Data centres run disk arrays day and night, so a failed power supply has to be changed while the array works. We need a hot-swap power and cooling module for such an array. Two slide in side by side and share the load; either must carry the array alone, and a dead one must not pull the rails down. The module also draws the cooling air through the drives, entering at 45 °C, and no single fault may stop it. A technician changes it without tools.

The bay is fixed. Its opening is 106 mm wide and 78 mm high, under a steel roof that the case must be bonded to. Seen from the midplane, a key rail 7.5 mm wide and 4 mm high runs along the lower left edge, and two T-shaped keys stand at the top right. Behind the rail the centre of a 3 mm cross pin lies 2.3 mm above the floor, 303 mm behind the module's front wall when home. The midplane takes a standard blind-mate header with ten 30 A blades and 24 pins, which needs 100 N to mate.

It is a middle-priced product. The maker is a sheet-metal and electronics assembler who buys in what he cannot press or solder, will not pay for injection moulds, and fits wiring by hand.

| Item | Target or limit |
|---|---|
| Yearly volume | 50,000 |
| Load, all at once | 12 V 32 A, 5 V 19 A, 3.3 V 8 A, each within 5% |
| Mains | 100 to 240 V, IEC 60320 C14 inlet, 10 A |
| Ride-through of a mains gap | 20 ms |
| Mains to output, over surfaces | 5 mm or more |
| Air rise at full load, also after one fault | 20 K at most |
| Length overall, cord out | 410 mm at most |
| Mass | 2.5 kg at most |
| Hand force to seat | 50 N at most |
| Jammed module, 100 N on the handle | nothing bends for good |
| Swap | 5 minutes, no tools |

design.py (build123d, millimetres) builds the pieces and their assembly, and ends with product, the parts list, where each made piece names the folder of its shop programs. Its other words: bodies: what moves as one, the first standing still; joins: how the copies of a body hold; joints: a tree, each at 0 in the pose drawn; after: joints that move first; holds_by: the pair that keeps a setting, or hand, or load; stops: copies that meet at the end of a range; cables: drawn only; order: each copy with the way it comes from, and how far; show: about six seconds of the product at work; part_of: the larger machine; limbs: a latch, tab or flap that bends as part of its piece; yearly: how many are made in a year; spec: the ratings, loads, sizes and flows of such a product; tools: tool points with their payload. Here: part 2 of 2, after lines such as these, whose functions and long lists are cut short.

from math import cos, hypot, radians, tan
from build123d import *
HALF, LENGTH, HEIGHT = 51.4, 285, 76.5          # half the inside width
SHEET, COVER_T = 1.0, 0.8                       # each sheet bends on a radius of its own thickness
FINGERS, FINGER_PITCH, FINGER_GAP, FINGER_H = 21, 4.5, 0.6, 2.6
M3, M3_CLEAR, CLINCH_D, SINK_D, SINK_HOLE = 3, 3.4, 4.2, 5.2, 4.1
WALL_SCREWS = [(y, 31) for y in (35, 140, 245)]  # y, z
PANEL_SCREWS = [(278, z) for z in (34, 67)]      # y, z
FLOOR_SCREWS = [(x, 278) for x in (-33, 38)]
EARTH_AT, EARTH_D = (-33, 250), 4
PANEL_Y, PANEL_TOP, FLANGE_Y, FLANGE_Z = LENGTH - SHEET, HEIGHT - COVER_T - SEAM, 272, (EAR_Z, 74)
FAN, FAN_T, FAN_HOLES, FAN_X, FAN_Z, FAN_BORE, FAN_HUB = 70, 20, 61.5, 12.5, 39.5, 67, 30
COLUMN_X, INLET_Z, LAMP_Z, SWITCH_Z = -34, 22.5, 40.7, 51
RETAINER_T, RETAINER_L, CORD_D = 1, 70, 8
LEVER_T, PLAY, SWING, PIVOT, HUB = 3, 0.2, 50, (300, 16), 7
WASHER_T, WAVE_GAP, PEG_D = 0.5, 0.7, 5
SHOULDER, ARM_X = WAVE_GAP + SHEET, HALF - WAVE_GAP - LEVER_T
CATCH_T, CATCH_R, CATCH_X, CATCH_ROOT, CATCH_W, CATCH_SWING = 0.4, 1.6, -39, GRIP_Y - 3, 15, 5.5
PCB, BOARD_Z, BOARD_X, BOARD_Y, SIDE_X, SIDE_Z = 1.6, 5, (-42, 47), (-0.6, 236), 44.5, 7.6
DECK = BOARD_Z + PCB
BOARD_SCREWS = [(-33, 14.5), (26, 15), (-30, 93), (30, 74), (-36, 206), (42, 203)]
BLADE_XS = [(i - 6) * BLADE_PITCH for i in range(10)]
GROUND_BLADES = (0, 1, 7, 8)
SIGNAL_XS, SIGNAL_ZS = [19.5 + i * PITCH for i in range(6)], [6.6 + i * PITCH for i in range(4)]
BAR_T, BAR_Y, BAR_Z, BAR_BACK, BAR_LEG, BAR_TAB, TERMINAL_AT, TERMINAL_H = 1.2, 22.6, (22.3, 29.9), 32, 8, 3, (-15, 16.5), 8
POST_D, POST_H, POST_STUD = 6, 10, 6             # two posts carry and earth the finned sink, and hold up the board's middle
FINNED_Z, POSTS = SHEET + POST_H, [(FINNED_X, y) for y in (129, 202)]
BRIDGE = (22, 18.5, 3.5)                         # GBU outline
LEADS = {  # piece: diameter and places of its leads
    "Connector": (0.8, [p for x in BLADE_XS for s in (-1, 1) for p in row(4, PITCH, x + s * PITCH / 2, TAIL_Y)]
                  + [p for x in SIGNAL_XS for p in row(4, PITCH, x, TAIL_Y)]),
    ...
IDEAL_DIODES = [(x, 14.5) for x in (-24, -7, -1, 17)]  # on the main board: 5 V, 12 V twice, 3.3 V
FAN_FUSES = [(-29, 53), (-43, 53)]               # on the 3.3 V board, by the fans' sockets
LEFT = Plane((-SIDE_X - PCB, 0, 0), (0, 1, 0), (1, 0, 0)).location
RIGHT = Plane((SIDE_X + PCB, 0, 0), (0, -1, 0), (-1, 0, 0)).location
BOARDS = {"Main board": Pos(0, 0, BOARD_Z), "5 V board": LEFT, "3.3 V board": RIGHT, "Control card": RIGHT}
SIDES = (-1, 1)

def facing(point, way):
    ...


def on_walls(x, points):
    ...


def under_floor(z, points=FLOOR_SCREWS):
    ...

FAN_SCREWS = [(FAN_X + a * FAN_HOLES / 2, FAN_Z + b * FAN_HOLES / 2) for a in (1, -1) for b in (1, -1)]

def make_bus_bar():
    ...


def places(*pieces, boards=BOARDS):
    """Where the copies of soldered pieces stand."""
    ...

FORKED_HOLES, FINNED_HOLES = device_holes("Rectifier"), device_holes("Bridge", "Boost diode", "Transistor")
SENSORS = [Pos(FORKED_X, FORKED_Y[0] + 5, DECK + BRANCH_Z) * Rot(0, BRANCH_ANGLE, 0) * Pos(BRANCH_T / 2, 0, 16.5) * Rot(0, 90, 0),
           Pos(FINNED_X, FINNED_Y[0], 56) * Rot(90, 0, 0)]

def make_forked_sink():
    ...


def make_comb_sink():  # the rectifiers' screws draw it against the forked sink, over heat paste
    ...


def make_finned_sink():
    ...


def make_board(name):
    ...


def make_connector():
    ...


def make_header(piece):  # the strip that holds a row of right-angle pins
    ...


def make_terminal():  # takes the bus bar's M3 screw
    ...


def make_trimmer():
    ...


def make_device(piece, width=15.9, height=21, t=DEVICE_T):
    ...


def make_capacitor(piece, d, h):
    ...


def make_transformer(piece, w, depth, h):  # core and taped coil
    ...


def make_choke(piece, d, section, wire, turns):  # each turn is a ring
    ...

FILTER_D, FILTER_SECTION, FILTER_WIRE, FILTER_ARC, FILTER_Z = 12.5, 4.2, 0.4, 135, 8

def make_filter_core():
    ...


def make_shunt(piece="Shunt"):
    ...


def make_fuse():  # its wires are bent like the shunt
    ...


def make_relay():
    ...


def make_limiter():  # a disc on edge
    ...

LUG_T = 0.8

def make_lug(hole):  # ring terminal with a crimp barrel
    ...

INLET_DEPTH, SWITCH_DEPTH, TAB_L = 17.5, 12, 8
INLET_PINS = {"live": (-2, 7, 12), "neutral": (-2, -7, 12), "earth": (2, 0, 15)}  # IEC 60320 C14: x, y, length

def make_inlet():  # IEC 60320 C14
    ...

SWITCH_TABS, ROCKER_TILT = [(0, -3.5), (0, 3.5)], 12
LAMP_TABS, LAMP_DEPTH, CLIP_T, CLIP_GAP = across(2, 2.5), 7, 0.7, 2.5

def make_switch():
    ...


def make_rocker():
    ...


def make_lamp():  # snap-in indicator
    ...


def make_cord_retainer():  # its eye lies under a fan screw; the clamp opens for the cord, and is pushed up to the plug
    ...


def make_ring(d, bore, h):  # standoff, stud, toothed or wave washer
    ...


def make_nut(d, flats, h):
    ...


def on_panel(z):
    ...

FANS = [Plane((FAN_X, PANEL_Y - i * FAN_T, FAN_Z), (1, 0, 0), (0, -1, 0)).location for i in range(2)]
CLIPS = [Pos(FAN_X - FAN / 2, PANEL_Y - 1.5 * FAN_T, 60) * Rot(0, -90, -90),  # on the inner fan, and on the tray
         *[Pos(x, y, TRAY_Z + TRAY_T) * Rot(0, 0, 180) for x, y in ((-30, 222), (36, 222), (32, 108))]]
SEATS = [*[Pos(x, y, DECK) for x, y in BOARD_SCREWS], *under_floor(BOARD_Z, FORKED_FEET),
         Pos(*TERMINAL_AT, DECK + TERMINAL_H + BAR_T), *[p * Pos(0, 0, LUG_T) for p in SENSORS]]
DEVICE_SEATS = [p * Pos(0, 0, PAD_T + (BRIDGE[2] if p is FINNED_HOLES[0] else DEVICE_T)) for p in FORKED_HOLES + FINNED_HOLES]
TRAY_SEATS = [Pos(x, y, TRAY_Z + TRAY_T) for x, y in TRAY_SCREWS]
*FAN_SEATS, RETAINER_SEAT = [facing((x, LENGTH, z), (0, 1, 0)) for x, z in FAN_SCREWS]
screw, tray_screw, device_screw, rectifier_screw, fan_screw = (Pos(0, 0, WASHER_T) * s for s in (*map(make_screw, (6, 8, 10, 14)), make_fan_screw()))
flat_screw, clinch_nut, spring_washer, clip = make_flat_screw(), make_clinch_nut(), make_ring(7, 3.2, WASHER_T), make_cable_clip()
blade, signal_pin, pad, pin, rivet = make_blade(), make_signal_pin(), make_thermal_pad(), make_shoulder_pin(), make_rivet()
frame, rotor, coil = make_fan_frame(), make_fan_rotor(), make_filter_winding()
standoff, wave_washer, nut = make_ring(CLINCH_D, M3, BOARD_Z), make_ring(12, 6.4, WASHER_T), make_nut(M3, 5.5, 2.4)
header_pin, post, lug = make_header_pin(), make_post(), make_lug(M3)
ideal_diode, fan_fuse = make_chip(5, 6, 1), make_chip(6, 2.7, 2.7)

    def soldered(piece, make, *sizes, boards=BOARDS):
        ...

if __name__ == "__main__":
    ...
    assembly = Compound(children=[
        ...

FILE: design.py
        LEFT * make_board("5 V board"),  # 5 V board-1
        RIGHT * make_board("3.3 V board"),  # 3.3 V board-1
        RIGHT * make_board("Control card"),  # Control card-1
        Pos() * make_forked_sink(),  # Forked heat sink-1
        Pos() * make_comb_sink(),  # Comb heat sink-1
        Pos() * make_finned_sink(),  # Finned heat sink-1
        *[Pos(x, y, SHEET) * post for x, y in POSTS],  # Sink post

        Pos() * make_bus_bar(),  # Bus bar-1
        *[p * Rot(0, -90, 0) * pad for p in FORKED_HOLES + FINNED_HOLES],  # Thermal pad
        places("Connector")[0] * make_connector(),  # Connector-1
        *[Pos(x, -0.8 * (i in GROUND_BLADES), 0) * blade for i, x in enumerate(BLADE_XS)],  # Blade
        *[Pos(x, 1.5 * ((x, z) == (SIGNAL_XS[0], SIGNAL_ZS[-1])), z) * signal_pin for x in SIGNAL_XS for z in SIGNAL_ZS],  # Signal pin
        *soldered("Header", make_header, boards=["Main board"]),  # Header
        *soldered("Card header", make_header, boards=["Main board"]),  # Card header
        *[p * Pos(at) * header_pin for h in ("Header", "Card header") for p in places(h, boards=["Main board"]) for at in LEADS[h][1]],  # Header pin
        places("Terminal")[0] * make_terminal(),  # Terminal-1
        places("Trimmer")[0] * make_trimmer(),  # Trimmer-1
        places("Shunt")[0] * make_shunt(),  # Shunt-1
        places("Mains fuse")[0] * make_fuse(),  # Mains fuse-1
        places("Inrush relay")[0] * make_relay(),  # Inrush relay-1
        places("Inrush limiter")[0] * make_limiter(),  # Inrush limiter-1
        *[Pos(x, y, DECK) * ideal_diode for x, y in IDEAL_DIODES],  # Ideal diode
        *[RIGHT * Pos(x, y, PCB) * fan_fuse for x, y in FAN_FUSES],  # Fan fuse
        *soldered("Rectifier", make_device),  # Rectifier
        *soldered("Transistor", make_device),  # Transistor
        *soldered("Boost diode", make_device),  # Boost diode
        *soldered("Bridge", make_device, *BRIDGE),  # Bridge
        *soldered("Output capacitor", make_capacitor, 10, 25),  # Output capacitor
        *soldered("Side capacitor", make_capacitor, 10, 16),  # Side capacitor
        *soldered("Bulk capacitor", make_capacitor, 25, 45),  # Bulk capacitor
        *soldered("Main transformer", make_transformer, 40, 28, 42),  # Main transformer
        *soldered("Standby transformer", make_transformer, 19, 17, 22),  # Standby transformer
        *soldered("Output choke", make_choke, 31, 10.5, 1.8, 15),  # Output choke
        *soldered("Boost choke", make_choke, 35, 12, 1.1, 26),  # Boost choke
        *soldered("Buck choke", make_choke, 20, 7, 1.5, 10),  # Buck choke
        places("Filter core")[0] * make_filter_core(),  # Filter core-1
        *[places("Filter core")[0] * Pos(0, 0, FILTER_Z) * Rot(0, FILTER_ARC / 2 + a, 0) * coil for a in (0, 180)],  # Filter winding
        *[p * lug for p in SENSORS],  # Thermal sensor
        *[p * frame for p in FANS],  # Fan frame
        *[p * rotor for p in FANS],  # Fan rotor
        on_panel(INLET_Z) * make_inlet(),  # Inlet-1
        on_panel(SWITCH_Z) * make_switch(),  # Switch-1
        on_panel(SWITCH_Z) * Rot(0, ROCKER_TILT, 0) * make_rocker(),  # Rocker-1
        on_panel(LAMP_Z) * make_lamp(),  # Lamp-1
        Pos(RETAINER_SEAT.position) * make_cord_retainer(),  # Cord retainer-1
        *[p * clip for p in CLIPS],  # Cable clip
        Pos(*EARTH_AT) * make_ring(EARTH_D, 0, 10),  # Earth stud-1
        Pos(*EARTH_AT, SHEET) * make_ring(8, 4.3, WASHER_T),  # Toothed washer-1
        Pos(*EARTH_AT, SHEET + WASHER_T) * Rot(0, 0, -90) * make_lug(EARTH_D),  # Earth lug-1
        Pos(*EARTH_AT, SHEET + WASHER_T + LUG_T) * make_nut(EARTH_D, 7, 5),  # Earth nut-1
        *[Pos(x, y) * standoff for x, y in BOARD_SCREWS],  # Standoff
        *[p * Rot(180, 0, 0) * clinch_nut for p in on_walls(HALF - SHEET, WALL_SCREWS) + on_walls(HALF - SHEET, PANEL_SCREWS) + under_floor(2 * SHEET)],  # Clinch nut
        *[p * spring_washer for p in SEATS + DEVICE_SEATS + TRAY_SEATS + FAN_SEATS],  # Spring washer
        *[p * screw for p in SEATS],  # Screw
        *[p * rectifier_screw for p in DEVICE_SEATS[:2]],  # Rectifier screw
        *[p * device_screw for p in DEVICE_SEATS[2:]],  # Device screw
        *[p * tray_screw for p in TRAY_SEATS],  # Tray screw
        *[p * fan_screw for p in FAN_SEATS + [RETAINER_SEAT * Pos(0, 0, RETAINER_T - WASHER_T)]],  # Fan screw
        *[facing((x, PANEL_Y - 2 * FAN_T, z), (0, -1, 0)) * nut for x, z in FAN_SCREWS],  # Fan nut
        *[p * flat_screw for p in on_walls(HALF + COVER_T, WALL_SCREWS + PANEL_SCREWS) + under_floor(0, FLOOR_SCREWS + POSTS)],  # Case screw
    ])


def copies(piece, *numbers):
    return [f"{piece}-{i}" for i in range(numbers[0], numbers[-1] + 1)]


def put(names, way=(0, 0, 1), travel=80):
    return {"put": [names] if isinstance(names, str) else names, "from": list(way), "travel": travel}


def made(piece, material, finish, **more):
    return {piece: {"folder": piece.lower().replace(" ", "_").replace(".", ""), "material": material, "finish": finish, **more}}


def bought(piece, name, finish, grams, **more):
    return {piece: {"bought": name, "finish": finish, "grams": grams, **more}}


def thread(male, start, end):
    return [{"male": male, "d": M3, "pitch": 0.5, "from": [0, 0, start], "to": [0, 0, end]}]


def wire(d, colour, *points):
    """A lead through points; it runs on toward the next point."""
    ways = [Vector(b) - Vector(a) for a, b in zip(points[:1] + points[:-1], points[1:] + points[-1:])]
    return {"d": d, "finish": f"{colour} plastic", "through": [["case", list(p), list(w.normalized())] for p, w in zip(points, ways)]}


def tab(z, depth, x, y, *_):
    return tuple((on_panel(z) * Pos(x, y, -depth - TAB_L)).position)


GALVANISED, ZINC, BLACK = "galvanised steel DX51D", "zinc steel", "black plastic"
PLUG = "blind-mate blade header, right angle, 10 x 30 A and 24 signal pins"
FAN_UNIT, SWITCH_UNIT = "fan 70 x 20 12 V 6 W 42 CFM 110 Pa", "rocker switch 250 V 10 A, snap-in"
FILTER_UNIT, HEADER_UNIT = "toroidal filter choke 100 uH 1.5 A", "right-angle pin header 2.54, 3 A a pin"
RIGHTWARD, LEFTWARD, REARWARD, FORWARD, DOWNWARD = (1, 0, 0), (-1, 0, 0), (0, 1, 0), (0, -1, 0), (0, 0, -1)
CONTACTS = copies("Blade", 1, 10) + copies("Signal pin", 1, 24)
DEVICES = copies("Rectifier", 1, 2) + ["Bridge-1", "Boost diode-1"] + copies("Transistor", 1, 3)
ON_MAIN = (["Terminal-1", "Trimmer-1", "Main transformer-1", "Standby transformer-1", "Output choke-1", "Mains fuse-1", "Inrush relay-1", "Inrush limiter-1"]
           + copies("Boost choke", 1, 2) + copies("Output capacitor", 1, 3) + copies("Bulk capacitor", 1, 2) + copies("Ideal diode", 1, 4))
HEADERS = {"5 V board-1": ["Header-1", *copies("Header pin", 1, 24)], "3.3 V board-1": ["Header-2", *copies("Header pin", 25, 48)],
           "Control card-1": ["Card header-1", *copies("Header pin", 49, 58)]}
ON_5V = ["Shunt-1", "Bus bar-1", "Buck choke-1"] + copies("Side capacitor", 1, 2)
ON_3V3 = ["Buck choke-2"] + copies("Side capacitor", 3, 4) + copies("Fan fuse", 1, 2)
FILTER = ["Filter core-1"] + copies("Filter winding", 1, 2)
SCREWS = copies("Screw", 1, 11) + copies("Rectifier screw", 1, 2) + copies("Device screw", 1, 5) + copies("Tray screw", 1, 2) + copies("Fan screw", 1, 4)
HEAVY = ["Main transformer-1", "Output choke-1", *copies("Boost choke", 1, 2), *copies("Bulk capacitor", 1, 2)]  # bedded in silicone adhesive
SENSOR_WAY = tuple(Plane(SENSORS[0]).z_dir)
MAINS_AT = (-30, 229)
SOCKETS, SOCKET_Z = {"fan 1": 29, "fan 2": 43, "sensor 1": 55, "sensor 2": 65, "lamp": 75}, 62.5  # y on the 3.3 V board


def socket(name, side=0):
    return SIDE_X - 4, SOCKETS[name] + side, SOCKET_Z


def screwed(first, last, way=(0, 0, 1), travel=80):
    """Spring washers, then their screws."""
    return [put(copies("Spring washer", first, last), way, travel), put(SCREWS[first - 1:last], way, travel)]


def mount_devices(first, last, way):
    return [put(copies("Thermal pad", first, last), way, 25), put(DEVICES[first - 1:last], way, 25), *screwed(len(SEATS) + first, len(SEATS) + last, way, 25)]


def clipped(i, aside):
    """A lead's way through a cable clip."""
    return [tuple((CLIPS[i] * Pos(aside, d, CLIP_T + CLIP_GAP / 2)).position) for d in (-7, 7)]


live, neutral, earth = (tab(INLET_Z, INLET_DEPTH, *pin) for pin in INLET_PINS.values())
switch_out, switch_in = (tab(SWITCH_Z, SWITCH_DEPTH, *t) for t in SWITCH_TABS)
product = {
    "name": "573 W hot-swap power and cooling module", "yearly": 50000, "part_of": "disk array",
    "pieces": {
        **made("Base", GALVANISED, ZINC), **made("Cover", GALVANISED, ZINC), **made("Panel", GALVANISED, ZINC),
        **made("Lever", "structural steel S355", ZINC), **made("Shoulder pin", "cold-heading steel C10C", ZINC, set=True),
        **made("Catch", "stainless spring steel 301", "stainless steel", flexible=True),
        **made("Grounding strip", "phosphor bronze", "phosphor bronze", flexible=True),
        **made("Liner", "PC V0", "light grey plastic", flexible=True), **made("Side liner", "PC V0", "light grey plastic", flexible=True),
        **made("Cable tray", "PC V0", BLACK), **made("Label", "PET", "white plastic"),
        **made("Thermal pad", "silicone", "grey rubber"),  # ceramic-filled, on glass cloth
        **made("Bus bar", "copper", "tin"),
        **made("Forked heat sink", "aluminium 6063-T6", "aluminium"), **made("Finned heat sink", "aluminium 6063-T6", "aluminium"),
        **made("Comb heat sink", "aluminium 6063-T6", "black anodised"),
        **{k: v for name in BOARDS for k, v in made(name, "FR4", "green mask").items()},
        **bought("Connector", PLUG, BLACK, 20, material="PBT-GF30 V0"),

        **bought("Blade", PLUG, "gold", 1, material="copper"), **bought("Signal pin", PLUG, "gold", 0.03, material="brass C260"),
        **bought("Header", HEADER_UNIT, BLACK, 0.6), **bought("Card header", HEADER_UNIT, BLACK, 0.3),
        **bought("Header pin", HEADER_UNIT, "tin", 0.06, material="brass C260"),
        **bought("Terminal", "solder-in screw terminal M3 50 A", "tin", 3, material="brass C260", threads=thread(False, TERMINAL_H, 0)),
        **bought("Trimmer", "trimmer potentiometer 1k", "#1e9be0 plastic", 0.5), **bought("Shunt", "wire shunt 0.5 milliohm 30 A", "tin", 1),
        **bought("Mains fuse", "ceramic fuse 5 x 20 with wire ends, 250 V 10 A, time-lag", "white plastic", 2),
        **bought("Inrush relay", "relay 250 V 10 A, coil 12 V", BLACK, 8), **bought("Inrush limiter", "NTC thermistor 10 ohm, 15 mm disc", BLACK, 2),
        **bought("Ideal diode", "MOSFET 30 V 1 milliohm, 5 x 6 mm, surface-mounted", BLACK, 0.1),
        **bought("Fan fuse", "surface-mounted fuse 1.5 A, time-lag", "white plastic", 0.1),
        **bought("Rectifier", "Schottky rectifier TO-247 80 V 60 A, loss 15 W", BLACK, 6),  # the forward one 11, the freewheeling one 19
        **bought("Transistor", "MOSFET TO-247, fully insulated, 600 V 30 A, loss 8 W", BLACK, 6),  # the boost one 12, the forward ones 6
        **bought("Boost diode", "SiC diode TO-247, fully insulated, 650 V 10 A, loss 3 W", BLACK, 6),
        **bought("Bridge", "bridge rectifier GBU 800 V 8 A, loss 11 W", BLACK, 5),
        **bought("Output capacitor", "electrolytic capacitor 2200 uF 16 V", "#1c2436 plastic", 3),
        **bought("Side capacitor", "electrolytic capacitor 1500 uF 10 V", "#1c2436 plastic", 2),
        **bought("Bulk capacitor", "electrolytic capacitor 270 uF 450 V", BLACK, 32),
        **bought("Main transformer", "ferrite forward transformer 44:4, 100 kHz, reinforced insulation", "#d9cf62 plastic", 140),
        **bought("Standby transformer", "ferrite flyback transformer EE19 110:13:8, reinforced insulation", "#d9cf62 plastic", 12),
        **bought("Output choke", "toroidal choke 8 uH 50 A", "#6e2014 paint", 40),
        **bought("Boost choke", "toroidal choke 400 uH 8 A", "copper", 75), **bought("Buck choke", "toroidal choke 3.3 uH 25 A", "#8a3418 paint", 14),
        **bought("Filter core", FILTER_UNIT, "#2aa5d8 plastic", 2), **bought("Filter winding", FILTER_UNIT, "copper", 0.25),
        **bought("Thermal sensor", "NTC thermistor 10k in a ring lug", "tin", 0.5),
        **bought("Fan frame", FAN_UNIT, BLACK, 50), **bought("Fan rotor", FAN_UNIT, BLACK, 25),
        **bought("Inlet", "appliance inlet IEC 60320 C14 250 V 10 A, snap-in", BLACK, 12, material="PA6 V0"),
        **bought("Switch", SWITCH_UNIT, BLACK, 4, material="PA6 V0"), **bought("Rocker", SWITCH_UNIT, BLACK, 1, material="PA6 V0"),
        **bought("Lamp", "green LED indicator lamp 2 V 10 mA, snap-in", "green plastic", 0.3, material="PC V0"),
        **bought("Cable clip", "self-adhesive cable clip", BLACK, 0.3, material="PA6 V0"),
        **bought("Cord retainer", "power cord retainer strap with a sliding clamp, screw mount", BLACK, 2, material="PA6 V0", flexible=True),
        **bought("Sink post", "round male-female spacer M3 x 10, tinned", "tin", 2.3, material="brass C360",
                 threads=thread(False, 0, POST_STUD) + thread(True, POST_H, POST_H + POST_STUD)),
        "Rivet": {"bought": "RIVET 3x3.4"}, "Wave washer": {"bought": "DIN137 M6"}, "Spring washer": {"bought": "DIN137 M3"},
        "Earth stud": {"bought": "STUD M4x10"}, "Earth nut": {"bought": "ISO10511 M4"},
        **bought("Toothed washer", "toothed lock washer DIN 6797 M4", ZINC, 0.2),
        **bought("Earth lug", "crimp ring terminal M4", "tin", 1, material="copper"),
        "Standoff": {"bought": "STANDOFF M3x5"}, "Screw": {"bought": "ISO7045 M3x6"}, "Device screw": {"bought": "ISO7045 M3x10"},
        "Tray screw": {"bought": "ISO7045 M3x8"}, "Fan screw": {"bought": "ISO4762 M3x45"}, "Fan nut": {"bought": "ISO4032 M3"},
        "Rectifier screw": {"bought": "ISO7045 M3x14"}, "Clinch nut": {"bought": "CLINCH M3"},
        **bought("Case screw", "undercut countersunk screw M3x4, cross recess, locking patch", ZINC, 0.25, material="bolt steel 23MnB4", threads=thread(True, -0.7, -4))},

    "bodies": {"case": ["Base-1"], "lever": ["Lever-1", "Catch-1", "Rivet-1", "Rivet-2", "Shoulder pin-1", "Shoulder pin-2"], "rocker": ["Rocker-1"],
               "rotor 1": ["Fan rotor-1"], "rotor 2": ["Fan rotor-2"]},
    "joins": [*[[c, "Base-1", "press"] for c in copies("Standoff", 1, 6) + copies("Clinch nut", 1, 6) + ["Earth stud-1"]],  # clinched
              *[[c, "Panel-1", "press"] for c in copies("Clinch nut", 7, 12)],
              *[[c, "Lever-1", "stake"] for c in copies("Shoulder pin", 1, 2)],
              *[[c, "Connector-1", "press"] for c in CONTACTS],
              ["Inlet-1", "Panel-1", "snap"], ["Switch-1", "Panel-1", "snap"], ["Lamp-1", "Panel-1", "snap"],
              ["Cable clip-1", "Fan frame-2", "glue"], *[[c, "Cable tray-1", "glue"] for c in copies("Cable clip", 2, 4)],
              ["Grounding strip-1", "Cover-1", "glue"],  # conductive tape under its land
              ["Label-1", "Cover-1", "glue"], ["Liner-1", "Base-1", "glue"], ["Side liner-1", "Base-1", "glue"],
              *[[c, "Main board-1", "solder"] for c in ON_MAIN + DEVICES + ["Connector-1", *copies("Sink post", 1, 2)]], *[[c, "Main board-1", "glue"] for c in HEAVY],
              *[[c, "5 V board-1", "solder"] for c in ON_5V], *[[c, "3.3 V board-1", "solder"] for c in ON_3V3 + FILTER[:1]],
              *[[pin, other, how] for card, (strip, *pins) in HEADERS.items() for pin in pins
                for other, how in ((strip, "press"), (card, "solder"), ("Main board-1", "solder"))]],
    "joints": [{"name": "lever", "type": "hinge", "on": "case", "moves": "lever", "at": [0, *PIVOT], "axis": [-1, 0, 0], "range": [0, SWING],
                "after": {"catch": CATCH_SWING}, "holds_by": ["Wave washer-1", "Lever-1"]},  # both washers brake it; shut, the catch holds it
               {"name": "switch", "type": "hinge", "on": "case", "moves": "rocker", "at": [COLUMN_X, LENGTH, SWITCH_Z], "axis": [0, 0, 1],
                "range": [0, 2 * ROCKER_TILT], "holds_by": ["Rocker-1", "Switch-1"]},
               *[{"name": f"fan {i}", "type": "hinge", "on": "case", "moves": f"rotor {i}", "at": [FAN_X, PANEL_Y, FAN_Z], "axis": [0, -1, 0]} for i in (1, 2)]],
    "limbs": [{"name": "catch", "of": "Catch-1", "box": [[-ARM_X, PANEL_Y - 10, -CATCH_W], [CATCH_X + 1, CATCH_ROOT, CATCH_W]],
               "at": [CATCH_X, CATCH_ROOT, 0], "axis": [0, 0, -1], "range": [0, CATCH_SWING]}],  # the leaf bends along its length
    "stops": [{"joint": "lever", "at": at, "between": ["Lever-1", other]} for at, other in ((0, "Panel-1"), (SWING, "Base-1"))],
    "cables": [
        wire(2.4, "brown", live, (-41, 251, 26), (-41, 254, 44), switch_in),
        wire(2.4, "brown", switch_out, (-33, 250, 48), (MAINS_AT[0] + 4, 236, 36), (MAINS_AT[0] + 4, MAINS_AT[1], DECK + 8)),
        wire(2.4, "blue", neutral, (-37, 246, 30), (MAINS_AT[0] - 4, 233, 28), (MAINS_AT[0] - 4, MAINS_AT[1], DECK + 8)),
        wire(2.4, "#7fb83a", earth, (-29, 246, 19), (-30, 238, 10), (EARTH_AT[0], EARTH_AT[1] - 10, 3.4)),
        wire(2.4, "black", (FAN_X + FAN / 2, PANEL_Y - FAN_T + 4, 58), (49.4, 262, 60), (49.4, 244, 69), (45, 236, 73),
             *clipped(2, -1.3), *clipped(3, -3.7), (34, 88, 70), (29, 60, 67), (30, 34, 64), socket("fan 1")),
        wire(2.4, "black", (FAN_X + 29, PANEL_Y - 2 * FAN_T, 61), (38, 238, 72), *clipped(2, 1.3), *clipped(3, -1.1), (32, 88, 72), (32, 60, 68), (33, 47, 64), socket("fan 2")),
        *[wire(1.2, "grey", tab(LAMP_Z, LAMP_DEPTH, *t), (-26, 261 + s, 42), *clipped(0, 0.7 * s), (-27 + s, 246, 73),
               *clipped(1, -0.7 * s), *clipped(3, 2.2 - 0.7 * s), (28 + s, 90, 68), (31, 78 + s, 63), socket("lamp", s)) for s, t in zip(SIDES, LAMP_TABS)],
        *[wire(1.8, "black", tuple((SENSORS[0] * Pos(9, 0.6 * s, 1.9)).position), (-4, 32.5, 39.5 + s), (6, 32.5, 36 + s), (17, 33, 33.5 + s),
               (22, 45 + s, 45), socket("sensor 1", s)) for s in SIDES],
        *[wire(1.8, "black", tuple((SENSORS[1] * Pos(9, 0.6 * s, 1.9)).position), (22, 118, 58 + s), (26, 95, 59 + s), (30, 70 + s, 60), socket("sensor 2", s)) for s in SIDES]],
    "order": [
        {"group": "5 V", "steps": [put("5 V board-1"), *[put(c, RIGHTWARD, 40) for c in [HEADERS["5 V board-1"], *ON_5V]]]},
        {"group": "3.3 V", "steps": [put("3.3 V board-1"), *[put(c, LEFTWARD, 30) for c in (HEADERS["3.3 V board-1"], ON_3V3, FILTER)]]},
        {"group": "control", "steps": [put("Control card-1"), put(HEADERS["Control card-1"], LEFTWARD, 20)]},
        {"group": "forked", "steps": [put("Forked heat sink-1"), put("Comb heat sink-1", LEFTWARD, 10), *mount_devices(1, 2, RIGHTWARD),
                                      put("Thermal sensor-1", SENSOR_WAY, 20), *screwed(10, 10, SENSOR_WAY, 20)]},
        {"group": "finned", "steps": [put("Finned heat sink-1"), *mount_devices(3, 5, RIGHTWARD), *mount_devices(6, 7, LEFTWARD),
                                      put(copies("Sink post", 1, 2), DOWNWARD, 10), put("Thermal sensor-2", FORWARD, 20), *screwed(11, 11, FORWARD, 20)]},
        {"group": "board", "steps": [put("Main board-1"), put(["Connector-1"] + CONTACTS), put(ON_MAIN), put("@5 V"), put("@3.3 V"), put("@control"),
                                     put("@forked"), put("@finned"), *screwed(7, 8, DOWNWARD, 15), *screwed(9, 9)]},
        {"group": "lever", "steps": [put("Lever-1"), put("Catch-1", FORWARD, 40), put(["Rivet-1", "Rivet-2"], REARWARD, 15)]},
        {"group": "panel", "steps": [
            put("Panel-1"), put(copies("Clinch nut", 7, 8), RIGHTWARD, 5), put(copies("Clinch nut", 9, 10), LEFTWARD, 5), put(copies("Clinch nut", 11, 12), travel=5),
            put(["Inlet-1"], REARWARD, 40), put(["Switch-1", "Rocker-1"], REARWARD, 30), put("Lamp-1", REARWARD, 20),
            *[put([f"Fan frame-{i}", f"Fan rotor-{i}"], FORWARD, 30) for i in (1, 2)],
            *screwed(21, 23, REARWARD, 60), put("Cord retainer-1", REARWARD, 10), put("Fan screw-4", REARWARD),
            put(copies("Fan nut", 1, 4), FORWARD, 10), put("Cable clip-1", LEFTWARD, 5)]},
        {"group": "cover", "steps": [put("Cover-1"), put("Grounding strip-1", REARWARD, 20), put("Label-1", travel=10)]},
        put("Base-1"), put(copies("Standoff", 1, 6) + ["Earth stud-1"], DOWNWARD, 15),
        put(copies("Clinch nut", 1, 3), RIGHTWARD, 5), put(copies("Clinch nut", 4, 6), LEFTWARD, 5),
        put(["Liner-1", "Side liner-1"]), put("@board"), *screwed(1, 6), put(copies("Case screw", 13, 14), DOWNWARD, 10),
        put("Cable tray-1", travel=20), *screwed(19, 20, travel=20), put(copies("Cable clip", 2, 4), travel=10),
        put("Toothed washer-1"), put("Earth lug-1"), put("Earth nut-1"), put("@panel"), put(copies("Case screw", 11, 12), DOWNWARD, 10),
        put("@lever", REARWARD, 40), put(copies("Wave washer", 1, 2), DOWNWARD, 25), put("Shoulder pin-1", LEFTWARD, 12), put("Shoulder pin-2", RIGHTWARD, 12),
        put("@cover"), put(copies("Case screw", 1, 5), LEFTWARD, 10), put(copies("Case screw", 6, 10), RIGHTWARD, 10)],
    "show": [{"move": {"catch": CATCH_SWING}, "seconds": 0.4}, {"move": {"lever": SWING}, "seconds": 1}, {"move": {"lever": 0}, "seconds": 1},
             {"move": {"catch": 0}, "seconds": 0.2}, {"move": {"switch": 2 * ROCKER_TILT}, "seconds": 0.4}, {"light": True, "seconds": 0.3},
             {"move": {"fan 1": 2160, "fan 2": 2160}, "seconds": 3, "steady": True}],
    "spec": {"size": [2 * (HALF + SHEET), None, HEIGHT + FINGER_H], "volts": 230, "watts": 573,  # 100 to 240 V in, 573 W out
             "mates": [["Inlet-1", "C14"]],
             "swap": {"pull": [0, 1, 0], "grip": "Lever-1", "release": "catch", "tools": False},
             "air": {"in": [0, -1, 0], "watts": 100, "rise": 15}, "amps": {"Bus bar-1": 22, "Blade-1": 17, "Blade-6": 12},
             "live": {c: 385 for c in DEVICES[2:]},  # their bare leads, and the pads behind the barrier
             "loads": [{"joint": "lever", "newtons": 100}, {"on": "Connector-1", "newtons": 100, "way": [0, 1, 0]}]}}
